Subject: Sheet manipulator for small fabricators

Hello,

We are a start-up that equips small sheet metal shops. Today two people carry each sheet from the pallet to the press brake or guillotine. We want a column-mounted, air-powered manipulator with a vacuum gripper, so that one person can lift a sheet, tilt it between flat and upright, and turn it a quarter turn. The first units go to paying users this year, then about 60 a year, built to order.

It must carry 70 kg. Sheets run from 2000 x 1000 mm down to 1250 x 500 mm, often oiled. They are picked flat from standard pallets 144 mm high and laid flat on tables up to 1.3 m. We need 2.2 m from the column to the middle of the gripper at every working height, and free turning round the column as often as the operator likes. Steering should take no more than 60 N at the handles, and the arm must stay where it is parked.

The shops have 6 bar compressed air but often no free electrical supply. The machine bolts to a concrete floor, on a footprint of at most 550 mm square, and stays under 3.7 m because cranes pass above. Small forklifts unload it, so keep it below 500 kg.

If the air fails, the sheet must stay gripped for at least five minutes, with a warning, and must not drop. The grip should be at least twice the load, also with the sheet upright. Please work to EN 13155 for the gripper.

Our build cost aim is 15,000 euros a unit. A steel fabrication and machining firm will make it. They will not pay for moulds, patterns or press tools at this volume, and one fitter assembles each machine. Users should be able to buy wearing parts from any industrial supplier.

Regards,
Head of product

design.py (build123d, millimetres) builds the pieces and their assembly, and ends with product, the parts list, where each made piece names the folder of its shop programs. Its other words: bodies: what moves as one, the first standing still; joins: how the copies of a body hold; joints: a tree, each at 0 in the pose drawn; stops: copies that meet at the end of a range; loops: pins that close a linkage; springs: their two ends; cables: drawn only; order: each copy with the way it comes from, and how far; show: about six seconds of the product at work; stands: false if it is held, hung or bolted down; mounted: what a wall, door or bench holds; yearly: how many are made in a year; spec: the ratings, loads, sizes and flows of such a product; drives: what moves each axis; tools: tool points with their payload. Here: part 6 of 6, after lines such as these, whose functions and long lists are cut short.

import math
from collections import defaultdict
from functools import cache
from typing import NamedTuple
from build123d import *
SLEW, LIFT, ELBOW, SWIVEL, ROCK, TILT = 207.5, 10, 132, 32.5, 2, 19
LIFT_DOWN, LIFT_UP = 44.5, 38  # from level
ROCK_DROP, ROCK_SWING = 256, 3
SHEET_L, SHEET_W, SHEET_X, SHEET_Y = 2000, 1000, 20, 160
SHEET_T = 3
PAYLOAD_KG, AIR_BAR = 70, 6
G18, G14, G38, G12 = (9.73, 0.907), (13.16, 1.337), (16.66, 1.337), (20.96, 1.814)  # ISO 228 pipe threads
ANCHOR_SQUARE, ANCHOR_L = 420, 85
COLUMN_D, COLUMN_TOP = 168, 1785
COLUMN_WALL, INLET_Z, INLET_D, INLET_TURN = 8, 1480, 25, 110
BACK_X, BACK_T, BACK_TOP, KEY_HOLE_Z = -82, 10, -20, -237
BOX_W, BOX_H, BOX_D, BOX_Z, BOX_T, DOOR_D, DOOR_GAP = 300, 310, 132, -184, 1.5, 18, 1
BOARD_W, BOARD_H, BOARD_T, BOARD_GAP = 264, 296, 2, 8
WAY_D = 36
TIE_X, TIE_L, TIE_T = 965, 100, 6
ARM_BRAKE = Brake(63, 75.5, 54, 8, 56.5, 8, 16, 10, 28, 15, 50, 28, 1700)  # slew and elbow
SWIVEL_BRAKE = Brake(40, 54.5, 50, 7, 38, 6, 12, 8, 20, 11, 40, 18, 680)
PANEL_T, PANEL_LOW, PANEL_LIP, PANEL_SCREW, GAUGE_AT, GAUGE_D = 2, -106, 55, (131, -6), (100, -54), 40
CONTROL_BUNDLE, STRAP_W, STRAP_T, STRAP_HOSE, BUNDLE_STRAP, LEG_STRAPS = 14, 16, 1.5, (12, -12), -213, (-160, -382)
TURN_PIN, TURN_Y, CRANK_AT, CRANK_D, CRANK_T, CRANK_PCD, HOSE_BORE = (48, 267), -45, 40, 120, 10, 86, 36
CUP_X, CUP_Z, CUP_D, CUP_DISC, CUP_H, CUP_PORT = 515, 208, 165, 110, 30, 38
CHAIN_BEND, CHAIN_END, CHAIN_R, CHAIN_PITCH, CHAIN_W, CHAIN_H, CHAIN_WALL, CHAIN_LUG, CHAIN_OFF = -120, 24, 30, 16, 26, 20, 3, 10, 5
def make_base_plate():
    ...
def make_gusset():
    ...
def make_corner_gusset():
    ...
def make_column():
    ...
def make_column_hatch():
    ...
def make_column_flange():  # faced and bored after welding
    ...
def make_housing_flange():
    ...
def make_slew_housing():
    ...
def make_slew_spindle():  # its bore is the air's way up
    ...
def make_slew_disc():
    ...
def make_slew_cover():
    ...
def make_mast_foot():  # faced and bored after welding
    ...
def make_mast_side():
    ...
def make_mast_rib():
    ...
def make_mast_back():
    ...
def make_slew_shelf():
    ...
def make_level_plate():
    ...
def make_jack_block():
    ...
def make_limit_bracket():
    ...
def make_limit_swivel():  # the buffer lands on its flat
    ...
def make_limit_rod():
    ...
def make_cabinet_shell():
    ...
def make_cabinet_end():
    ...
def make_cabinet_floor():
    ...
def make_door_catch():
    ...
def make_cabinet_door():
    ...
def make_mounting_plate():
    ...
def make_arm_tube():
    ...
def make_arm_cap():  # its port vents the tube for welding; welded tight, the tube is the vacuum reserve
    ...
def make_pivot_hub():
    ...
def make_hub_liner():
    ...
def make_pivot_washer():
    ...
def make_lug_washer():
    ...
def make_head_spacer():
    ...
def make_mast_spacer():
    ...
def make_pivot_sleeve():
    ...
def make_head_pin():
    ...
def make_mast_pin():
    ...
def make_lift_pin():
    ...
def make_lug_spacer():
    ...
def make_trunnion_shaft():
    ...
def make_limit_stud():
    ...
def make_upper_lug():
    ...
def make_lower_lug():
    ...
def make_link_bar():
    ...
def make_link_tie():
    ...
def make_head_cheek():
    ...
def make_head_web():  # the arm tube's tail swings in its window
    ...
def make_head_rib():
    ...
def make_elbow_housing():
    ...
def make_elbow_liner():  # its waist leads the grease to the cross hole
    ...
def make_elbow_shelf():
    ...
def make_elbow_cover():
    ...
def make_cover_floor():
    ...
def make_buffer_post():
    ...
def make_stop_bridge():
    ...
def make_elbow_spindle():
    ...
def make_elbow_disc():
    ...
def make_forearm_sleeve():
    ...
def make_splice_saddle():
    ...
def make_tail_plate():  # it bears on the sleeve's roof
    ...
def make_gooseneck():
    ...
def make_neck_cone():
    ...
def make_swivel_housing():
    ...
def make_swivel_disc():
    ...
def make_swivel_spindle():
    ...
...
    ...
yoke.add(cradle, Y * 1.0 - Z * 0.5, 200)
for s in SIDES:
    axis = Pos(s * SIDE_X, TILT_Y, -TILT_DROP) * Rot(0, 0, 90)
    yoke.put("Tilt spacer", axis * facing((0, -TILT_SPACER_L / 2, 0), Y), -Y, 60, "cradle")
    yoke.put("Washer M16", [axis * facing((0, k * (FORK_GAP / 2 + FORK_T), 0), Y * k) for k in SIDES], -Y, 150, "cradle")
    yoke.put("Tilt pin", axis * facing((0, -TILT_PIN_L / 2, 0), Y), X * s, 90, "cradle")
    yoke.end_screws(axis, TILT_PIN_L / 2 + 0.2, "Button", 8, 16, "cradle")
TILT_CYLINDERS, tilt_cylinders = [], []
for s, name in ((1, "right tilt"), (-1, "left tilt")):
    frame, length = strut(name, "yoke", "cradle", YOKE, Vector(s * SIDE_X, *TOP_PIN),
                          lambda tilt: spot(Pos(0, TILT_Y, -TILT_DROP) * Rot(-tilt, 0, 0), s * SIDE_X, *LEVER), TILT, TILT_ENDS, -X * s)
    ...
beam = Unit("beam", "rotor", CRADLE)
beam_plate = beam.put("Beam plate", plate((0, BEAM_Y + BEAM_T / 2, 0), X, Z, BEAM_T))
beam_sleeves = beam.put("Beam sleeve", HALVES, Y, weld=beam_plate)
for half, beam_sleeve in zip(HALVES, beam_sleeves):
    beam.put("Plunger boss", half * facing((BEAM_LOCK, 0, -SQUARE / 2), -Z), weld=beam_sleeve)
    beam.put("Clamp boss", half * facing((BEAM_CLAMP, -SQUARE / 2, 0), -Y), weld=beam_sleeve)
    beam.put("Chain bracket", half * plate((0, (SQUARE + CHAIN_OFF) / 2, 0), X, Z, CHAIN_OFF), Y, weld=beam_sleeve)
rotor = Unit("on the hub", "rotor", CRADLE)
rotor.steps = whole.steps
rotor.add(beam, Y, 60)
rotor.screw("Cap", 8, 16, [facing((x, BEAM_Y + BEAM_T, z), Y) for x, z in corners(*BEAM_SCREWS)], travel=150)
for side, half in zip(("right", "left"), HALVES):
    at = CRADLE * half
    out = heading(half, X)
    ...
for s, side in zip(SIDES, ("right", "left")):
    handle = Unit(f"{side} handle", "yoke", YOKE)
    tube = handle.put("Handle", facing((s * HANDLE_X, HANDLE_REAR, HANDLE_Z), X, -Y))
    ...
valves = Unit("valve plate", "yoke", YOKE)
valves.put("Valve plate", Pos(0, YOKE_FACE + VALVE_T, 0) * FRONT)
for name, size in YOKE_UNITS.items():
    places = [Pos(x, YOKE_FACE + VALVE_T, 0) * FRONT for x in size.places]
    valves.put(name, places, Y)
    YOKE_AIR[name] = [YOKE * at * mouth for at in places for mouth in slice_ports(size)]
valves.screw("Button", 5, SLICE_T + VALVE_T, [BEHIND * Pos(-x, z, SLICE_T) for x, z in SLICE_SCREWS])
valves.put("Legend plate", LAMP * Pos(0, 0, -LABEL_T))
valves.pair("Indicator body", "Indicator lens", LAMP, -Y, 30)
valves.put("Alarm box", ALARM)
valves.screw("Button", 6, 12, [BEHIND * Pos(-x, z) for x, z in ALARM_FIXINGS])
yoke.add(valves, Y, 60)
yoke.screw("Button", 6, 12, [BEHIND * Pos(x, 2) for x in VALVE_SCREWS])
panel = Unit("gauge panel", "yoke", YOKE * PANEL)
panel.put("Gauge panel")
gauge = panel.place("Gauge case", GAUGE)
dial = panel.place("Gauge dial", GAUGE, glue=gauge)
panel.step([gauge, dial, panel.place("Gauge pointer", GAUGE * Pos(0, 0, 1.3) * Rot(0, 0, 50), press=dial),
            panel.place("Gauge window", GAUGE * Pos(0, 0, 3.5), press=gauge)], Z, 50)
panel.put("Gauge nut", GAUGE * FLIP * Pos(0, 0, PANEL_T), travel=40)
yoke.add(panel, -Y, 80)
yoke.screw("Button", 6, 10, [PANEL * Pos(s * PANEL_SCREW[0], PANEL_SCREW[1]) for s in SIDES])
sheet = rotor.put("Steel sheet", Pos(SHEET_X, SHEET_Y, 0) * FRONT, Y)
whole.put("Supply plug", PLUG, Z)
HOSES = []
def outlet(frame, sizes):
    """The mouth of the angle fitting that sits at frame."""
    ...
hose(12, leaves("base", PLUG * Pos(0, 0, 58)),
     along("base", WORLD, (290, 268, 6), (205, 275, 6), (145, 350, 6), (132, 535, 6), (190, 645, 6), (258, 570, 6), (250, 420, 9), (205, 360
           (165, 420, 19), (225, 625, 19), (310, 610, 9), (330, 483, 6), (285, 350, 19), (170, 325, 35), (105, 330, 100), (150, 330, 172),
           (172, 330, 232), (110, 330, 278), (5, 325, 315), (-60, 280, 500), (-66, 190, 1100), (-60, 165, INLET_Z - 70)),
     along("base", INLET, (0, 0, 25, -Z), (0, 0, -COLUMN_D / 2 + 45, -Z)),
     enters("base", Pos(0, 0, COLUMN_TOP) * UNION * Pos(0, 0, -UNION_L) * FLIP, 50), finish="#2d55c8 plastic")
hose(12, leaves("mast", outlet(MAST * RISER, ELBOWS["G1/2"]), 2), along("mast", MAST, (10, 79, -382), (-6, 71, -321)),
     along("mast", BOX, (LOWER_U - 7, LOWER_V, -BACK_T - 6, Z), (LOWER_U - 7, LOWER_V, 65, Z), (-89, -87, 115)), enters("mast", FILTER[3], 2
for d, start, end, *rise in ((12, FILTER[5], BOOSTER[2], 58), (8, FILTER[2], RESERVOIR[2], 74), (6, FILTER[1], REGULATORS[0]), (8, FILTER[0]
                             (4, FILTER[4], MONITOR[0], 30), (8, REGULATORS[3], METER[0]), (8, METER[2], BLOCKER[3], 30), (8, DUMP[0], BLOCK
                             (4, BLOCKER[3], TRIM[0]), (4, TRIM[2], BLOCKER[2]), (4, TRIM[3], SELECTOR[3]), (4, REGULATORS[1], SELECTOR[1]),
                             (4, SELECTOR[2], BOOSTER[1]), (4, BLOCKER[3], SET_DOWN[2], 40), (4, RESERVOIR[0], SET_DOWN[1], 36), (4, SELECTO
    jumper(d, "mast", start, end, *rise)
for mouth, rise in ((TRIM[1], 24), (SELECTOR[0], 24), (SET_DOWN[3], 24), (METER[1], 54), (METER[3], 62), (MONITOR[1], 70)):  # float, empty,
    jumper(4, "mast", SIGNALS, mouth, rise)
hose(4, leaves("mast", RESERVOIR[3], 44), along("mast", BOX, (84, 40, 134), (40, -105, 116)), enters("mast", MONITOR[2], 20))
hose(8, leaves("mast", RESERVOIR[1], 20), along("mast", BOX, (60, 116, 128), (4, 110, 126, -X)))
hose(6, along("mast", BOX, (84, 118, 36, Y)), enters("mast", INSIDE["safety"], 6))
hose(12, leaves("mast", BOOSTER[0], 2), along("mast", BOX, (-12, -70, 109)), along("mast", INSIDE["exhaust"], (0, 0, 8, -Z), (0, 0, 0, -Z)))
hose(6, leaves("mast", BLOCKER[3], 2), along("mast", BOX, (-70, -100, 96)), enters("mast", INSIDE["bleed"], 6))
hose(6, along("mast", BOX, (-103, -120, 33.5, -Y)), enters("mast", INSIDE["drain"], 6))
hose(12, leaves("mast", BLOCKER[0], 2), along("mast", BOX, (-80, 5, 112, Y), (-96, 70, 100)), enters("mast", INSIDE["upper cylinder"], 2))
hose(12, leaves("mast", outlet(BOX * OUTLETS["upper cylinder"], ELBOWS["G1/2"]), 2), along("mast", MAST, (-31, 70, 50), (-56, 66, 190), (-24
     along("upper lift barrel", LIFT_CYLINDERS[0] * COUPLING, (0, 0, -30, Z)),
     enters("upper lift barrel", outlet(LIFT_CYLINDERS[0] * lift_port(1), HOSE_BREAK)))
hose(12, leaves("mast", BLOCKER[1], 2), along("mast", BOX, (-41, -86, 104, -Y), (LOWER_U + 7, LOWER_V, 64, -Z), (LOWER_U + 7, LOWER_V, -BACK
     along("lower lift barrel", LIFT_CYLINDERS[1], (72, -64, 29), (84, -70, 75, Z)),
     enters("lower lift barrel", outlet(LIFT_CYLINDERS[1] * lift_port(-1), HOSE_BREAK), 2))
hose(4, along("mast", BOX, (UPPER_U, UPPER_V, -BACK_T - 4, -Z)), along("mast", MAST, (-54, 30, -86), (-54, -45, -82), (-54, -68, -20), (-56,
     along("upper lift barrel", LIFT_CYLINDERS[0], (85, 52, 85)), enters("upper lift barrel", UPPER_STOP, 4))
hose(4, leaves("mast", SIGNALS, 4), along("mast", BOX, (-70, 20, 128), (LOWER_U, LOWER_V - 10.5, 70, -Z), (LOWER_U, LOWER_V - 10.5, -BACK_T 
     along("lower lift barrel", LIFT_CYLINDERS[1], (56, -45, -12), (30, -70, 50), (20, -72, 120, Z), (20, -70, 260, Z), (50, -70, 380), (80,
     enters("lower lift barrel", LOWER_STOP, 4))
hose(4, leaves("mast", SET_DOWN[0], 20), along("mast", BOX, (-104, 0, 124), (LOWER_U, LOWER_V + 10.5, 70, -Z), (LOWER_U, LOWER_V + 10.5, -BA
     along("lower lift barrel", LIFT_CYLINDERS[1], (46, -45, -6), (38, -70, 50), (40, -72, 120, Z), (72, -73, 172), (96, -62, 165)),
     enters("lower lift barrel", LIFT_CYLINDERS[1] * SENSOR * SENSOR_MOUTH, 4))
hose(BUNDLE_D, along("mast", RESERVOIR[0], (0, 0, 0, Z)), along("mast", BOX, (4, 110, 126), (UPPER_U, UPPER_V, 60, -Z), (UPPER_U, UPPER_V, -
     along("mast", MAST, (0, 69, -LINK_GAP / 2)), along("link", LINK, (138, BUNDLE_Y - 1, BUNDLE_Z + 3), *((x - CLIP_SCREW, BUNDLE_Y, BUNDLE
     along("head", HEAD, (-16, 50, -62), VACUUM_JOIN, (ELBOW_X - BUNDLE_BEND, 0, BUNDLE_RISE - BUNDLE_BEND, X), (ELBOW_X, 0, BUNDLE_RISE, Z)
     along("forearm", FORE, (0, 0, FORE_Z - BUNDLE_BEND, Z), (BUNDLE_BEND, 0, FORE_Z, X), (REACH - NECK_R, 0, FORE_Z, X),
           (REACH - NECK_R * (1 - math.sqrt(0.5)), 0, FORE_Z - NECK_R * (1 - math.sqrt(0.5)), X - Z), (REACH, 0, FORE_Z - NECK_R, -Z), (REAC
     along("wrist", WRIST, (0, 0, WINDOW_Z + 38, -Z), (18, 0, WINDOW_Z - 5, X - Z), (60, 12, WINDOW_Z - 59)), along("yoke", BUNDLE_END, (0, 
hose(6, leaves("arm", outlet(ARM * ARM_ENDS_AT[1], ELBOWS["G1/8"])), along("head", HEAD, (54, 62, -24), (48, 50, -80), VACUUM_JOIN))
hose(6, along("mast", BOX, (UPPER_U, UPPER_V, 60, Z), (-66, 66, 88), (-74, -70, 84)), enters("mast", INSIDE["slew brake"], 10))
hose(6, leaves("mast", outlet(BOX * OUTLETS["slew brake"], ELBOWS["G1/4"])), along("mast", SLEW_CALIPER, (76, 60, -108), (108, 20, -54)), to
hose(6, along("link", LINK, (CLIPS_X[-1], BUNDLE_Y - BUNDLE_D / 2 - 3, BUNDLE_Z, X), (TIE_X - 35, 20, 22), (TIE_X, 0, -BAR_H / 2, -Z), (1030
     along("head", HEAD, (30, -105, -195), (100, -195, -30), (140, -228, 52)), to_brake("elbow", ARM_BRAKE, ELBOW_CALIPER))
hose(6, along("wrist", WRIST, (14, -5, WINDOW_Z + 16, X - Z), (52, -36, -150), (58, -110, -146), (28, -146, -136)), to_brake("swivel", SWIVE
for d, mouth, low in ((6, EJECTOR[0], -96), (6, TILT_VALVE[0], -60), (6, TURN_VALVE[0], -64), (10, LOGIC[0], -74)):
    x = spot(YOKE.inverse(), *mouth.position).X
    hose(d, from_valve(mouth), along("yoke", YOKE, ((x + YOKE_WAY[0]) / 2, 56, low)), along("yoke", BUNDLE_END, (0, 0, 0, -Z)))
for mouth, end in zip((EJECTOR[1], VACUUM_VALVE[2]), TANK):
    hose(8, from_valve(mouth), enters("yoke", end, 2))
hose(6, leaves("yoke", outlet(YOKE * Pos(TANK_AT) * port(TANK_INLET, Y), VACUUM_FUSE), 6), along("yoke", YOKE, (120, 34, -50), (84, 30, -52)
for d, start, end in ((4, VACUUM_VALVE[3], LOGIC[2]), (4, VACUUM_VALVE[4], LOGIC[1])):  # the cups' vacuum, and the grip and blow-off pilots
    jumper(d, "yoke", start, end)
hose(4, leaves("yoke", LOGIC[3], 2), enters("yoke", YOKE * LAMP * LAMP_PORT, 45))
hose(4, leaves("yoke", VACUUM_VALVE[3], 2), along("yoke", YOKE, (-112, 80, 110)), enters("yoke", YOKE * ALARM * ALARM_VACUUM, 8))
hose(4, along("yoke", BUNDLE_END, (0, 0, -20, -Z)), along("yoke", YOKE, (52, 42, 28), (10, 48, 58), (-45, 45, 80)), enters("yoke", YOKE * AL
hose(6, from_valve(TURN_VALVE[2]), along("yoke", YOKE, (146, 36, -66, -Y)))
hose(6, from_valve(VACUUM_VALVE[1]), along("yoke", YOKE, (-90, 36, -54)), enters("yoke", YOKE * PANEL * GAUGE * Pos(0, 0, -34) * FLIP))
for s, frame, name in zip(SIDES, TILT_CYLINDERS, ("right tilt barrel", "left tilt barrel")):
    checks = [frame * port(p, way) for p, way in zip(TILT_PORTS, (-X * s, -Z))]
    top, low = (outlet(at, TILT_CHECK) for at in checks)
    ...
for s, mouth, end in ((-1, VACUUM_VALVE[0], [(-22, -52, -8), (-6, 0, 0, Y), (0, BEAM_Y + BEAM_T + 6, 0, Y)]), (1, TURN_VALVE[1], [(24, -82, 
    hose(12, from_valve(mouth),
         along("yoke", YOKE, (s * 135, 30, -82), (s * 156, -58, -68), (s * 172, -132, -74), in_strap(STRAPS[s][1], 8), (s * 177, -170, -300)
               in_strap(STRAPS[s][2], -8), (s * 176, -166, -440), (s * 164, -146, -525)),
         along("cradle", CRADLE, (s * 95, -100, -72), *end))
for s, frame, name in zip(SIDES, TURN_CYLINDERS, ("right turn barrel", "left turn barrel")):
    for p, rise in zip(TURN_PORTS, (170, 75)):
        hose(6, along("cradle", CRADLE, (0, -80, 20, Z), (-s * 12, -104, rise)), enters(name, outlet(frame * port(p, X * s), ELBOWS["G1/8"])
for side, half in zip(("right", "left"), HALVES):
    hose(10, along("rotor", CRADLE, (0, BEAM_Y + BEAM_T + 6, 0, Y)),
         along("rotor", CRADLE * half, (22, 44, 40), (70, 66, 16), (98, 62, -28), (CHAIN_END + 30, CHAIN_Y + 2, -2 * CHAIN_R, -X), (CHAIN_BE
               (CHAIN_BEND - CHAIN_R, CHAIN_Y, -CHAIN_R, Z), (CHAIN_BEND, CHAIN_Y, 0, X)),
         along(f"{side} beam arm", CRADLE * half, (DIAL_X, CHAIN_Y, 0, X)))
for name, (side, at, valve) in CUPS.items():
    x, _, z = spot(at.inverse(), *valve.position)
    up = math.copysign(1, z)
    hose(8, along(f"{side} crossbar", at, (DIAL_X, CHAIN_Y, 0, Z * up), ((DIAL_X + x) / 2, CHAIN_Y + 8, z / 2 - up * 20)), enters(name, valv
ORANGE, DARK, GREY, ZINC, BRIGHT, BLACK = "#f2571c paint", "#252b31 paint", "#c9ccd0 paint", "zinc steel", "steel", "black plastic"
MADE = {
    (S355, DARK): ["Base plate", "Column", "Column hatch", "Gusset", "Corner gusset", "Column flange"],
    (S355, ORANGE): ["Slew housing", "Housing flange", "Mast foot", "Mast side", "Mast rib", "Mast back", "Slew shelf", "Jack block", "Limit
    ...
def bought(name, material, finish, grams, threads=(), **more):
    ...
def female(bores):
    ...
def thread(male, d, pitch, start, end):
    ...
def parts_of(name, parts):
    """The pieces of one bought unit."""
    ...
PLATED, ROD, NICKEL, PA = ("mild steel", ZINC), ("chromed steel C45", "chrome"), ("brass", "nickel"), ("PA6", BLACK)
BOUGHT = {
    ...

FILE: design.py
    **parts_of(f"vacuum gauge {GAUGE_D} mm, -1 to 0 bar, panel mount", {"Gauge case": ("steel", "chrome", 70, thread(True, GAUGE_D, 1.5, 0, -12)), "Gauge dial": ("aluminium", "white paint", 2),
                                                                   "Gauge pointer": ("aluminium", "black paint", 0.1), "Gauge window": ("acrylic", "clear", 1)}),
    "Gauge nut": bought("hex lock nut M40x1.5, 46 across flats, 5 high", *NICKEL, 22, thread(False, GAUGE_D, 1.5, 0, 5)),
    **parts_of("pneumatic indicator M12 x 1", {"Indicator body": (*NICKEL, 25, thread(True, 12, 1, 0, -16)), "Indicator lens": ("PC", "#5f9e5a plastic", 1)}),
    **parts_of("index plunger M10x1, pin 5, travel 5", {"Plunger body": (*PLATED, 14, thread(True, 10, 1, 0, -17)), "Plunger knob": ("steel pin, PA6 knob", BLACK, 9)}),
    "Clamping lever": bought("clamping lever 58, tapped M8", "zinc", BLACK, 65, female(CLAMP_LEVER_HOLES)),
    **parts_of(f"hose carrier {CHAIN_W} x {CHAIN_H}, bend radius {CHAIN_R}, 17 links with end lugs", {"Hose chain": (*PA, 54), "Hose chain end": (*PA, 6)}),
    "Hose strap": bought(f"hook-and-loop strap {STRAP_W} x 150", "nylon webbing", "black rubber", 2, flexible=True),
    "Hose coupling": bought("straight push-in coupling for 12 mm tube, nickel-plated", *NICKEL, 38),
    **parts_of(f"vacuum suction plate {CUP_D} mm, nitrile lip with grooved tread for oiled sheet, 1060 N at 60% vacuum and 530 N sideways", {"Cup disc": ("aluminium", "aluminium", 400, female(CUP_HOLES[:2])), "Cup lip": ("rubber NBR", "#4b5560 rubber", 150)}),
    **parts_of("mini ball valve G1/8 with 8 mm push-in elbow", {"Cup valve": (*NICKEL, 45, thread(True, *G18, 0, -7)), "Cup valve handle": (*PA, 2)}),
    "Steel sheet": bought(f"steel sheet {SHEET_L} x {SHEET_W} x {SHEET_T}", "mild steel S235", "#85878b paint", 47100, prop=True)}

if __name__ == "__main__":
    assembly = Compound(children=[
        *[at * make_threaded_rod(16, ANCHOR_L) for at in PLACES["Anchor stud"]],  # Anchor stud
        *[at * make_base_plate() for at in PLACES["Base plate"]],  # Base plate
        *[at * make_column() for at in PLACES["Column"]],  # Column
        *[at * make_gusset() for at in PLACES["Gusset"]],  # Gusset
        *[at * make_corner_gusset() for at in PLACES["Corner gusset"]],  # Corner gusset

        *[at * make_column_flange() for at in PLACES["Column flange"]],  # Column flange
        *[at * make_grommet(INLET_D, COLUMN_WALL) for at in PLACES["Inlet grommet"]],  # Inlet grommet
        *[at * make_slew_housing() for at in PLACES["Slew housing"]],  # Slew housing
        *[at * make_housing_flange() for at in PLACES["Housing flange"]],  # Housing flange
        *[at * make_outer_ring("30216") for at in PLACES["Outer ring 30216"]],  # Outer ring 30216
        *[at * make_inner_ring("30216") for at in PLACES["Inner ring 30216"]],  # Inner ring 30216
        *[at * make_shaft_seal("Slew seal") for at in PLACES["Slew seal"]],  # Slew seal
        *[at * make_slew_spindle() for at in PLACES["Slew spindle"]],  # Slew spindle
        *[at * make_outer_ring("30214") for at in PLACES["Outer ring 30214"]],  # Outer ring 30214
        *[at * make_inner_ring("30214") for at in PLACES["Inner ring 30214"]],  # Inner ring 30214
        *[at * make_tab_washer(70) for at in PLACES["Tab washer 70"]],  # Tab washer 70
        *[at * make_lock_nut(70) for at in PLACES["Lock nut M70"]],  # Lock nut M70
        *[at * make_grease_nipple() for at in PLACES["Grease nipple"]],  # Grease nipple
        *[at * make_slew_cover() for at in PLACES["Slew cover"]],  # Slew cover
        *[at * make_union_stator() for at in PLACES["Union stator"]],  # Union stator
        *[at * make_union_rotor() for at in PLACES["Union rotor"]],  # Union rotor
        *[at * make_torque_sleeve() for at in PLACES["Torque sleeve"]],  # Torque sleeve
        *[at * make_column_hatch() for at in PLACES["Column hatch"]],  # Column hatch
        *[at * make_slew_disc() for at in PLACES["Slew disc"]],  # Slew disc
        *[at * make_mast_foot() for at in PLACES["Mast foot"]],  # Mast foot
        *[at * make_mast_side() for at in PLACES["Mast side"]],  # Mast side
        *[at * make_mast_rib() for at in PLACES["Mast rib"]],  # Mast rib
        *[at * make_jack_block() for at in PLACES["Jack block"]],  # Jack block
        *[at * make_mast_back() for at in PLACES["Mast back"]],  # Mast back
        *[at * make_slew_shelf() for at in PLACES["Slew shelf"]],  # Slew shelf
        *[at * make_limit_bracket() for at in PLACES["Limit bracket"]],  # Limit bracket
        *[at * make_push_in_elbow("G1/2") for at in PLACES["Push-in elbow G1/2"]],  # Push-in elbow G1/2
        *[at * make_caliper_foot() for at in PLACES["Caliper foot"]],  # Caliper foot
        *[at * make_caliper_side() for at in PLACES["Caliper side"]],  # Caliper side
        *[at * make_caliper_anvil() for at in PLACES["Caliper anvil"]],  # Caliper anvil
        *[at * make_brake_lining(ARM_BRAKE) for at in PLACES["Brake lining"]],  # Brake lining
        *[at * make_brake_cylinder_barrel(ARM_BRAKE) for at in PLACES["Brake cylinder barrel"]],  # Brake cylinder barrel
        *[at * make_brake_cylinder_rod(ARM_BRAKE) for at in PLACES["Brake cylinder rod"]],  # Brake cylinder rod
        *[at * make_pad_carrier() for at in PLACES["Pad carrier"]],  # Pad carrier
        *[at * make_push_in_elbow("G1/8") for at in PLACES["Push-in elbow G1/8"]],  # Push-in elbow G1/8
        *[at * make_caliper_spring() for at in PLACES["Caliper spring"]],  # Caliper spring
        *[at * make_guide_post() for at in PLACES["Guide post"]],  # Guide post
        *[at * make_peel_shim() for at in PLACES["Peel shim"]],  # Peel shim
        *[at * make_pivot_hub() for at in PLACES["Pivot hub"]],  # Pivot hub
        *[at * make_hub_liner() for at in PLACES["Hub liner"]],  # Hub liner
        *[at * make_link_bar() for at in PLACES["Link bar"]],  # Link bar
        *[at * make_link_tie() for at in PLACES["Link tie"]],  # Link tie
        *[at * make_grommet(INLET_D, TIE_T) for at in PLACES["Tie grommet"]],  # Tie grommet
        *[at * make_outer_ring("32006") for at in PLACES["Outer ring 32006"]],  # Outer ring 32006
        *[at * make_inner_ring("32006") for at in PLACES["Inner ring 32006"]],  # Inner ring 32006
        *[at * make_mast_spacer() for at in PLACES["Mast spacer"]],  # Mast spacer
        *[at * make_pivot_sleeve() for at in PLACES["Pivot sleeve"]],  # Pivot sleeve
        *[at * make_shaft_seal("Pivot seal") for at in PLACES["Pivot seal"]],  # Pivot seal
        *[at * make_head_spacer() for at in PLACES["Head spacer"]],  # Head spacer
        *[at * make_hose_clip() for at in PLACES["Hose clip"]],  # Hose clip
        *[at * make_arm_tube() for at in PLACES["Arm tube"]],  # Arm tube
        *[at * make_arm_cap() for at in PLACES["Arm cap"]],  # Arm cap
        *[at * make_blanking_plug() for at in PLACES["Blanking plug"]],  # Blanking plug
        *[at * make_upper_lug() for at in PLACES["Upper lug"]],  # Upper lug
        *[at * make_lower_lug() for at in PLACES["Lower lug"]],  # Lower lug
        *[at * make_limit_stud() for at in PLACES["Limit stud"]],  # Limit stud
        *[at * make_level_plate() for at in PLACES["Level plate"]],  # Level plate
        *[at * make_mast_pin() for at in PLACES["Mast pin"]],  # Mast pin
        *[at * make_pivot_washer() for at in PLACES["Pivot washer"]],  # Pivot washer
        *[at * make_elbow_housing() for at in PLACES["Elbow housing"]],  # Elbow housing
        *[at * make_elbow_liner() for at in PLACES["Elbow liner"]],  # Elbow liner
        *[at * make_head_rib() for at in PLACES["Head rib"]],  # Head rib
        *[at * make_head_web() for at in PLACES["Head web"]],  # Head web
        *[at * make_head_cheek() for at in PLACES["Head cheek"]],  # Head cheek
        *[at * make_elbow_shelf() for at in PLACES["Elbow shelf"]],  # Elbow shelf
        *[at * make_head_pin() for at in PLACES["Head pin"]],  # Head pin
        *[at * make_lift_cylinder_barrel() for at in PLACES["Lift cylinder barrel"]],  # Lift cylinder barrel
        *[at * make_lift_cylinder_rod() for at in PLACES["Lift cylinder rod"]],  # Lift cylinder rod
        *[at * make_push_in_elbow("G1/4") for at in PLACES["Push-in elbow G1/4"]],  # Push-in elbow G1/4
        *[at * make_hose_break_valve() for at in PLACES["Hose-break valve"]],  # Hose-break valve
        *[at * make_stop_valve() for at in PLACES["Stop valve"]],  # Stop valve
        *[at * make_piston_sensor() for at in PLACES["Piston sensor"]],  # Piston sensor
        *[at * make_upper_bellows() for at in PLACES["Upper bellows"]],  # Upper bellows
        *[at * make_rod_end(20) for at in PLACES["Rod end M20"]],  # Rod end M20
        *[at * make_rod_end_ball(20) for at in PLACES["Rod end ball 20"]],  # Rod end ball 20
        *[at * make_trunnion_shaft() for at in PLACES["Trunnion shaft"]],  # Trunnion shaft
        *[at * make_ball_bearing_outer() for at in PLACES["Outer ring 6204"]],  # Outer ring 6204
        *[at * make_ball_bearing_inner() for at in PLACES["Inner ring 6204"]],  # Inner ring 6204
        *[at * make_lug_spacer() for at in PLACES["Lug spacer"]],  # Lug spacer
        *[at * make_lift_pin() for at in PLACES["Lift pin"]],  # Lift pin
        *[at * make_lug_washer() for at in PLACES["Lug washer"]],  # Lug washer
        *[at * make_lower_bellows() for at in PLACES["Lower bellows"]],  # Lower bellows
        *[at * make_limit_swivel() for at in PLACES["Limit swivel"]],  # Limit swivel
        *[at * make_rod_end(16) for at in PLACES["Rod end M16"]],  # Rod end M16
        *[at * make_rod_end_ball(16) for at in PLACES["Rod end ball 16"]],  # Rod end ball 16
        *[at * make_limit_rod() for at in PLACES["Limit rod"]],  # Limit rod
        *[at * make_limit_buffer() for at in PLACES["Limit buffer"]],  # Limit buffer
        *[at * make_cabinet_shell() for at in PLACES["Cabinet shell"]],  # Cabinet shell
        *[at * make_cabinet_end() for at in PLACES["Cabinet end"]],  # Cabinet end
        *[at * make_cabinet_floor() for at in PLACES["Cabinet floor"]],  # Cabinet floor
        *[at * make_door_catch() for at in PLACES["Door catch"]],  # Door catch
        *[at * make_hinge_pin_half() for at in PLACES["Hinge pin half"]],  # Hinge pin half
        *[at * make_silencer() for at in PLACES["Exhaust throttle"]],  # Exhaust throttle
        *[at * make_drain_cock() for at in PLACES["Bleed valve"]],  # Bleed valve
        *[at * make_drain_cock() for at in PLACES["Drain cock"]],  # Drain cock
        *[at * make_bulkhead_nut(G14) for at in PLACES["Bulkhead nut"]],  # Bulkhead nut
        *[at * make_bulkhead_nut(G12) for at in PLACES["Large bulkhead nut"]],  # Large bulkhead nut
        *[at * make_safety_valve() for at in PLACES["Safety valve"]],  # Safety valve
        *[at * make_board_spacer() for at in PLACES["Board spacer"]],  # Board spacer
        *[at * make_mounting_plate() for at in PLACES["Mounting plate"]],  # Mounting plate
        *[at * make_air_unit("Air filter") for at in PLACES["Air filter"]],  # Air filter
        *[at * make_air_unit("Reservoir") for at in PLACES["Reservoir"]],  # Reservoir
        *[at * make_air_unit("Precision regulator") for at in PLACES["Precision regulator"]],  # Precision regulator
        *[at * make_air_unit("Trim block") for at in PLACES["Trim block"]],  # Trim block
        *[at * make_air_unit("Selector valve") for at in PLACES["Selector valve"]],  # Selector valve
        *[at * make_air_unit("Set-down valve") for at in PLACES["Set-down valve"]],  # Set-down valve
        *[at * make_air_unit("Volume booster") for at in PLACES["Volume booster"]],  # Volume booster
        *[at * make_air_unit("Blocking valve") for at in PLACES["Blocking valve"]],  # Blocking valve
        *[at * make_air_unit("Metering valve") for at in PLACES["Metering valve"]],  # Metering valve
        *[at * make_air_unit("Dump valve") for at in PLACES["Dump valve"]],  # Dump valve
        *[at * make_air_unit("Supply monitor") for at in PLACES["Supply monitor"]],  # Supply monitor
        *[at * make_grommet(WAY_D, BOARD_T + BOARD_GAP + BOX_T + BACK_T) for at in PLACES["Cabinet grommet"]],  # Cabinet grommet
        *[at * make_cabinet_door() for at in PLACES["Cabinet door"]],  # Cabinet door
        *[at * make_hinge_eye_half() for at in PLACES["Hinge eye half"]],  # Hinge eye half
        *[at * make_hinge_clip() for at in PLACES["Hinge clip"]],  # Hinge clip
        *[at * make_latch_barrel() for at in PLACES["Latch barrel"]],  # Latch barrel
        *[at * make_latch_wing() for at in PLACES["Latch wing"]],  # Latch wing
        *[at * make_latch_nut() for at in PLACES["Latch nut"]],  # Latch nut
        *[at * make_latch_tongue() for at in PLACES["Latch tongue"]],  # Latch tongue
        *[at * make_elbow_spindle() for at in PLACES["Elbow spindle"]],  # Elbow spindle
        *[at * make_forearm_sleeve() for at in PLACES["Forearm sleeve"]],  # Forearm sleeve
        *[at * make_gooseneck() for at in PLACES["Gooseneck"]],  # Gooseneck
        *[at * make_tail_plate() for at in PLACES["Tail plate"]],  # Tail plate
        *[at * make_splice_saddle() for at in PLACES["Splice saddle"]],  # Splice saddle
        *[at * make_neck_cone() for at in PLACES["Neck cone"]],  # Neck cone
        *[at * make_elbow_disc() for at in PLACES["Elbow disc"]],  # Elbow disc
        *[at * make_post_plug() for at in PLACES["Post plug"]],  # Post plug
        *[at * make_outer_ring("32013") for at in PLACES["Outer ring 32013"]],  # Outer ring 32013
        *[at * make_inner_ring("32013") for at in PLACES["Inner ring 32013"]],  # Inner ring 32013
        *[at * make_shaft_seal("Elbow seal") for at in PLACES["Elbow seal"]],  # Elbow seal
        *[at * make_outer_ring("30210") for at in PLACES["Outer ring 30210"]],  # Outer ring 30210
        *[at * make_inner_ring("30210") for at in PLACES["Inner ring 30210"]],  # Inner ring 30210
        *[at * make_grease_shield() for at in PLACES["Grease shield"]],  # Grease shield
        *[at * make_tab_washer(50) for at in PLACES["Tab washer 50"]],  # Tab washer 50
        *[at * make_lock_nut(50) for at in PLACES["Lock nut M50"]],  # Lock nut M50
        *[at * make_stop_bridge() for at in PLACES["Stop bridge"]],  # Stop bridge
        *[at * make_buffer_post() for at in PLACES["Buffer post"]],  # Buffer post
        *[at * make_rubber_buffer() for at in PLACES["Rubber buffer"]],  # Rubber buffer
        *[at * make_elbow_cover() for at in PLACES["Elbow cover"]],  # Elbow cover
        *[at * make_cover_floor() for at in PLACES["Cover floor"]],  # Cover floor
        *[at * make_swivel_housing() for at in PLACES["Swivel housing"]],  # Swivel housing
        *[at * make_stop_finger() for at in PLACES["Stop finger"]],  # Stop finger
        *[at * make_outer_ring("32008") for at in PLACES["Outer ring 32008"]],  # Outer ring 32008
        *[at * make_inner_ring("32008") for at in PLACES["Inner ring 32008"]],  # Inner ring 32008
        *[at * make_shaft_seal("Swivel seal") for at in PLACES["Swivel seal"]],  # Swivel seal
        *[at * make_swivel_disc() for at in PLACES["Swivel disc"]],  # Swivel disc
        *[at * make_swivel_spindle() for at in PLACES["Swivel spindle"]],  # Swivel spindle
        *[at * make_swivel_shelf() for at in PLACES["Swivel shelf"]],  # Swivel shelf
        *[at * make_stop_post() for at in PLACES["Stop post"]],  # Stop post
        *[at * make_stop_sleeve() for at in PLACES["Stop sleeve"]],  # Stop sleeve
        *[at * make_rock_bush() for at in PLACES["Rock bush"]],  # Rock bush
        *[at * make_tab_washer(40) for at in PLACES["Tab washer 40"]],  # Tab washer 40
        *[at * make_lock_nut(40) for at in PLACES["Lock nut M40"]],  # Lock nut M40
        *[at * make_swivel_caliper_foot() for at in PLACES["Swivel caliper foot"]],  # Swivel caliper foot
        *[at * make_swivel_caliper_side() for at in PLACES["Swivel caliper side"]],  # Swivel caliper side
        *[at * make_swivel_caliper_anvil() for at in PLACES["Swivel caliper anvil"]],  # Swivel caliper anvil
        *[at * make_swivel_pad_carrier() for at in PLACES["Swivel pad carrier"]],  # Swivel pad carrier
        *[at * make_brake_cylinder_barrel(SWIVEL_BRAKE) for at in PLACES["Swivel brake cylinder barrel"]],  # Swivel brake cylinder barrel
        *[at * make_brake_cylinder_rod(SWIVEL_BRAKE) for at in PLACES["Swivel brake cylinder rod"]],  # Swivel brake cylinder rod
        *[at * make_brake_lining(SWIVEL_BRAKE) for at in PLACES["Swivel brake lining"]],  # Swivel brake lining
        *[at * make_yoke_plate() for at in PLACES["Yoke plate"]],  # Yoke plate
        *[at * make_yoke_front_rib() for at in PLACES["Yoke front rib"]],  # Yoke front rib
        *[at * make_yoke_rear_rib() for at in PLACES["Yoke rear rib"]],  # Yoke rear rib
        *[at * make_yoke_lug() for at in PLACES["Yoke lug"]],  # Yoke lug
        *[at * make_rod_socket() for at in PLACES["Rod socket"]],  # Rod socket
        *[at * make_rating_plate() for at in PLACES["Rating plate"]],  # Rating plate
        *[at * make_rock_spacer() for at in PLACES["Rock spacer"]],  # Rock spacer
        *[at * make_rock_pin() for at in PLACES["Rock pin"]],  # Rock pin
        *[at * make_pin_keeper() for at in PLACES["Pin keeper"]],  # Pin keeper
        *[at * make_tie_rod() for at in PLACES["Tie rod"]],  # Tie rod
        *[at * make_rod_clamp() for at in PLACES["Rod clamp"]],  # Rod clamp
        *[at * make_cradle_plate() for at in PLACES["Cradle plate"]],  # Cradle plate
        *[at * make_cradle_cheek() for at in PLACES["Cradle cheek"]],  # Cradle cheek
        *[at * make_cylinder_post() for at in PLACES["Cylinder post"]],  # Cylinder post
        *[at * make_crank_plate() for at in PLACES["Crank plate"]],  # Crank plate
        *[at * make_crank_post() for at in PLACES["Crank post"]],  # Crank post
        *[at * make_slewing_ring_outer() for at in PLACES["Slewing ring outer"]],  # Slewing ring outer
        *[at * make_slewing_ring_inner() for at in PLACES["Slewing ring inner"]],  # Slewing ring inner
        *[at * make_ring_housing() for at in PLACES["Ring housing"]],  # Ring housing
        *[at * make_rotor_hub() for at in PLACES["Rotor hub"]],  # Rotor hub
        *[at * make_grommet(HOSE_BORE, CRANK_T) for at in PLACES["Hub grommet"]],  # Hub grommet

        *[at * make_turn_cylinder_barrel() for at in PLACES["Turn cylinder barrel"]],  # Turn cylinder barrel
        *[at * make_turn_cylinder_rod() for at in PLACES["Turn cylinder rod"]],  # Turn cylinder rod
        *[at * make_rod_end(12) for at in PLACES["Rod end M12"]],  # Rod end M12
        *[at * make_rod_end_ball(12) for at in PLACES["Rod end ball 12"]],  # Rod end ball 12
        *[at * make_tilt_spacer() for at in PLACES["Tilt spacer"]],  # Tilt spacer
        *[at * make_tilt_pin() for at in PLACES["Tilt pin"]],  # Tilt pin
        *[at * make_tilt_cylinder_barrel() for at in PLACES["Tilt cylinder barrel"]],  # Tilt cylinder barrel
        *[at * make_tilt_cylinder_rod() for at in PLACES["Tilt cylinder rod"]],  # Tilt cylinder rod
        *[at * make_tilt_check_valve() for at in PLACES["Tilt check valve"]],  # Tilt check valve
        *[at * make_guard_disc() for at in PLACES["Guard disc"]],  # Guard disc
        *[at * make_fork_pin() for at in PLACES["Fork pin"]],  # Fork pin
        *[at * make_beam_plate() for at in PLACES["Beam plate"]],  # Beam plate
        *[at * make_beam_sleeve() for at in PLACES["Beam sleeve"]],  # Beam sleeve
        *[at * make_plunger_boss() for at in PLACES["Plunger boss"]],  # Plunger boss
        *[at * make_clamp_boss() for at in PLACES["Clamp boss"]],  # Clamp boss
        *[at * make_chain_bracket() for at in PLACES["Chain bracket"]],  # Chain bracket
        *[at * make_tow_bush() for at in PLACES["Tow bush"]],  # Tow bush
        *[at * make_hose_chain() for at in PLACES["Hose chain"]],  # Hose chain
        *[at * make_hose_chain_end() for at in PLACES["Hose chain end"]],  # Hose chain end
        *[at * make_hose_strap() for at in PLACES["Hose strap"]],  # Hose strap
        *[at * make_hose_coupling() for at in PLACES["Hose coupling"]],  # Hose coupling
        *[at * make_angle_plate() for at in PLACES["Angle plate"]],  # Angle plate
        *[at * make_crossbar() for at in PLACES["Crossbar"]],  # Crossbar
        *[at * make_cup_slider() for at in PLACES["Cup slider"]],  # Cup slider
        *[at * make_plunger_body() for at in PLACES["Plunger body"]],  # Plunger body
        *[at * make_plunger_knob() for at in PLACES["Plunger knob"]],  # Plunger knob
        *[at * make_cup_disc() for at in PLACES["Cup disc"]],  # Cup disc
        *[at * make_cup_lip() for at in PLACES["Cup lip"]],  # Cup lip
        *[at * make_cup_stem() for at in PLACES["Cup stem"]],  # Cup stem
        *[at * make_cup_valve() for at in PLACES["Cup valve"]],  # Cup valve
        *[at * make_cup_valve_handle() for at in PLACES["Cup valve handle"]],  # Cup valve handle
        *[at * make_beam_arm() for at in PLACES["Beam arm"]],  # Beam arm
        *[at * make_clamp_ear() for at in PLACES["Clamp ear"]],  # Clamp ear
        *[at * make_arm_spacer() for at in PLACES["Arm spacer"]],  # Arm spacer
        *[at * make_clamping_lever() for at in PLACES["Clamping lever"]],  # Clamping lever
        *[at * make_handle() for at in PLACES["Handle"]],  # Handle
        *[at * make_control_bar() for at in PLACES["Control bar"]],  # Control bar
        *[at * make_foam_grip() for at in PLACES["Foam grip"]],  # Foam grip
        *[at * make_push_button() for at in PLACES["Push button"]],  # Push button
        *[at * make_button_box() for at in PLACES["Button box"]],  # Button box
        *[at * make_valve_lever() for at in PLACES["Valve lever"]],  # Valve lever
        *[at * make_lever_valve() for at in PLACES["Lever valve"]],  # Lever valve
        *[at * make_handle_clamp() for at in PLACES["Handle clamp"]],  # Handle clamp
        *[at * make_handle_clamp_cap() for at in PLACES["Handle clamp cap"]],  # Handle clamp cap
        *[at * make_grip_clamp_base() for at in PLACES["Grip clamp base"]],  # Grip clamp base
        *[at * make_grip_clamp_cover() for at in PLACES["Grip clamp cover"]],  # Grip clamp cover
        *[at * make_valve_plate() for at in PLACES["Valve plate"]],  # Valve plate
        *[at * make_valve_slice("Vacuum ejector") for at in PLACES["Vacuum ejector"]],  # Vacuum ejector
        *[at * make_vacuum_tank() for at in PLACES["Vacuum tank"]],  # Vacuum tank
        *[at * make_vacuum_fuse() for at in PLACES["Vacuum fuse"]],  # Vacuum fuse
        *[at * make_valve_slice("Vacuum valve") for at in PLACES["Vacuum valve"]],  # Vacuum valve
        *[at * make_valve_slice("Tilt valve") for at in PLACES["Tilt valve"]],  # Tilt valve
        *[at * make_valve_slice("Cylinder valve") for at in PLACES["Cylinder valve"]],  # Cylinder valve
        *[at * make_valve_slice("Logic block") for at in PLACES["Logic block"]],  # Logic block
        *[at * make_indicator_body() for at in PLACES["Indicator body"]],  # Indicator body
        *[at * make_indicator_lens() for at in PLACES["Indicator lens"]],  # Indicator lens
        *[at * make_legend_plate() for at in PLACES["Legend plate"]],  # Legend plate
        *[at * make_alarm_box() for at in PLACES["Alarm box"]],  # Alarm box
        *[at * make_gauge_panel() for at in PLACES["Gauge panel"]],  # Gauge panel
        *[at * make_gauge_case() for at in PLACES["Gauge case"]],  # Gauge case
        *[at * make_gauge_dial() for at in PLACES["Gauge dial"]],  # Gauge dial
        *[at * make_gauge_pointer() for at in PLACES["Gauge pointer"]],  # Gauge pointer
        *[at * make_gauge_window() for at in PLACES["Gauge window"]],  # Gauge window
        *[at * make_gauge_nut() for at in PLACES["Gauge nut"]],  # Gauge nut
        *[at * make_steel_sheet() for at in PLACES["Steel sheet"]],  # Steel sheet
        *[at * make_supply_plug() for at in PLACES["Supply plug"]],  # Supply plug
        *[at * make_button_screw(5, 8) for at in PLACES["Button screw M5x8"]],  # Button screw M5x8
        *[at * make_button_screw(5, 10) for at in PLACES["Button screw M5x10"]],  # Button screw M5x10
        *[at * make_button_screw(5, 12) for at in PLACES["Button screw M5x12"]],  # Button screw M5x12
        *[at * make_button_screw(5, 20) for at in PLACES["Button screw M5x20"]],  # Button screw M5x20
        *[at * make_button_screw(5, 30) for at in PLACES["Button screw M5x30"]],  # Button screw M5x30
        *[at * make_button_screw(6, 8) for at in PLACES["Button screw M6x8"]],  # Button screw M6x8
        *[at * make_button_screw(6, 10) for at in PLACES["Button screw M6x10"]],  # Button screw M6x10
        *[at * make_button_screw(6, 12) for at in PLACES["Button screw M6x12"]],  # Button screw M6x12
        *[at * make_button_screw(6, 16) for at in PLACES["Button screw M6x16"]],  # Button screw M6x16
        *[at * make_button_screw(6, 20) for at in PLACES["Button screw M6x20"]],  # Button screw M6x20
        *[at * make_button_screw(6, 30) for at in PLACES["Button screw M6x30"]],  # Button screw M6x30
        *[at * make_button_screw(6, 45) for at in PLACES["Button screw M6x45"]],  # Button screw M6x45
        *[at * make_button_screw(8, 16) for at in PLACES["Button screw M8x16"]],  # Button screw M8x16
        *[at * make_button_screw(8, 20) for at in PLACES["Button screw M8x20"]],  # Button screw M8x20
        *[at * make_button_screw(8, 25) for at in PLACES["Button screw M8x25"]],  # Button screw M8x25
        *[at * make_button_screw(8, 30) for at in PLACES["Button screw M8x30"]],  # Button screw M8x30
        *[at * make_button_screw(10, 30) for at in PLACES["Button screw M10x30"]],  # Button screw M10x30
        *[at * make_button_screw(10, 50) for at in PLACES["Button screw M10x50"]],  # Button screw M10x50
        *[at * make_cap_screw(8, 16) for at in PLACES["Cap screw M8x16"]],  # Cap screw M8x16
        *[at * make_cap_screw(8, 35) for at in PLACES["Cap screw M8x35"]],  # Cap screw M8x35
        *[at * make_cap_screw(12, 45) for at in PLACES["Cap screw M12x45"]],  # Cap screw M12x45

        *[at * make_cap_screw(12, 60) for at in PLACES["Cap screw M12x60"]],  # Cap screw M12x60
        *[at * make_cap_screw(16, 45) for at in PLACES["Cap screw M16x45"]],  # Cap screw M16x45
        *[at * make_countersunk_screw(5, 12) for at in PLACES["Countersunk screw M5x12"]],  # Countersunk screw M5x12
        *[at * make_countersunk_screw(10, 20) for at in PLACES["Countersunk screw M10x20"]],  # Countersunk screw M10x20
        *[at * make_countersunk_screw(12, 25) for at in PLACES["Countersunk screw M12x25"]],  # Countersunk screw M12x25
        *[at * make_hex_screw(12, 40) for at in PLACES["Hex screw M12x40"]],  # Hex screw M12x40
        *[at * make_large_washer(6) for at in PLACES["Large washer M6"]],  # Large washer M6
        *[at * make_large_washer(8) for at in PLACES["Large washer M8"]],  # Large washer M8
        *[at * make_nut(8) for at in PLACES["Nut M8"]],  # Nut M8
        *[at * make_nut(10) for at in PLACES["Nut M10"]],  # Nut M10
        *[at * make_nut(12) for at in PLACES["Nut M12"]],  # Nut M12
        *[at * make_nut(16) for at in PLACES["Nut M16"]],  # Nut M16
        *[at * make_nut(16) for at in PLACES["Nut M16x1.5"]],  # Nut M16x1.5
        *[at * make_set_screw(8, 12) for at in PLACES["Set screw M8x12"]],  # Set screw M8x12
        *[at * make_thin_nut(12) for at in PLACES["Thin nut M12"]],  # Thin nut M12
        *[at * make_thin_nut(12) for at in PLACES["Thin nut M12x1.25"]],  # Thin nut M12x1.25
        *[at * make_thin_nut(16) for at in PLACES["Thin nut M16x1.5"]],  # Thin nut M16x1.5
        *[at * make_thin_nut(20) for at in PLACES["Thin nut M20x1.5"]],  # Thin nut M20x1.5
        *[at * make_washer(8) for at in PLACES["Washer M8"]],  # Washer M8
        *[at * make_washer(12) for at in PLACES["Washer M12"]],  # Washer M12
        *[at * make_washer(16) for at in PLACES["Washer M16"]],  # Washer M16
    ])

product = {
    "name": "Column-mounted pneumatic sheet manipulator",
    "yearly": 60,
    "pieces": {**{name: {"folder": name.lower().replace(" ", "_"), "material": material, "finish": finish} for (material, finish), names in MADE.items() for name in names},
               **BOUGHT},
    "bodies": dict(BODIES),
    "joins": JOINS,
    "joints": JOINTS,
    "loops": LOOPS,
    "springs": SPRINGS,
    "stops": [{"joint": "lift", "at": LIFT_UP - LIFT, "between": [limit_buffer, drum]},
              {"joint": "lift", "at": -LIFT_DOWN - LIFT, "between": lift_cylinders[2:]},
              *({"joint": "tilt", "at": end - TILT, "between": tilt_cylinders[:2]} for end in TILT_ENDS),
              *({"joint": "turn", "at": end, "between": turn_cylinders[k:k + 2]} for end in TURN_ENDS for k in (0, 2)),
              *({"joint": "elbow", "at": round(s * ELBOW_SWING - ELBOW, 2), "between": [sleeve, elbow_buffer]} for s in SIDES),
              *({"joint": "swivel", "at": round(end, 2), "between": [stop_sleeve, finger]} for end in SWIVEL_ENDS),
              *({"joint": "rock", "at": s * ROCK_SWING - ROCK, "between": [yoke_plate, wrist_spindle]} for s in SIDES)],
    # Two cylinders at 6 bar, times their lever. The lift's is the same all through, for lever and load both fall with the cosine; its
    # rating leaves half a bar for the supply's drop, and its seals take 25 N at the handles. The others are rated at their shortest
    # lever, less a tenth for the seals.
    "drives": [{"joint": "lift", "by": lift_cylinders[:2], "rated": 2850, "peak": 3100, "speed": 27, "brake": True},
               {"joint": "tilt", "by": tilt_cylinders[:2], "rated": 224, "peak": 340, "speed": 22, "brake": True},
               {"joint": "turn", "by": turn_cylinders[:2], "rated": 130, "peak": 195, "speed": 25, "brake": True}, *DRIVES],
    "tools": [{"on": beam_plate, "at": listed(spot(CRADLE, 0, SHEET_Y, 0)), "payload_kg": PAYLOAD_KG}],
    "cables": HOSES,
    "order": whole.steps,
    "stands": False,
    "mounted": anchors,
    "show": [{"move": dict(zip(("slew", "lift", "elbow", "swivel", "rock", "tilt", "turn"), pose)), "seconds": seconds} for pose, seconds in (
        ((25, 14, -45, 20, 0, 0, 0), 1.3), ((25, 14, -45, 20, 0, 0, 90), 1.1), ((25, 14, -45, -25, 0, 90 - TILT, 90), 1.2),
        ((55, -32, -60, -25, 0, 90 - TILT, 90), 1.3), ((25, 10, -45, 0, 0, 40, 0), 1.2), ((0, 0, 0, 0, 0, 0, 0), 1.2))],
    "spec": {"grams": 400000,
             "loads": [{"on": beam_plate, "newtons": round(PAYLOAD_KG * 9.81), "way": [0, 0, -1], "at": listed(spot(CRADLE, 0, SHEET_Y, 0))}],
             "flows": [{"of": "air", "bar": AIR_BAR, "bore": 8, "in": listed(spot(Pos(0, 0, COLUMN_TOP) * UNION, 0, 0, 3 - UNION_L)),
                        "out": listed(spot(outlet(MAST * RISER, ELBOWS["G1/2"]), 0, 0, -3))}]},
}
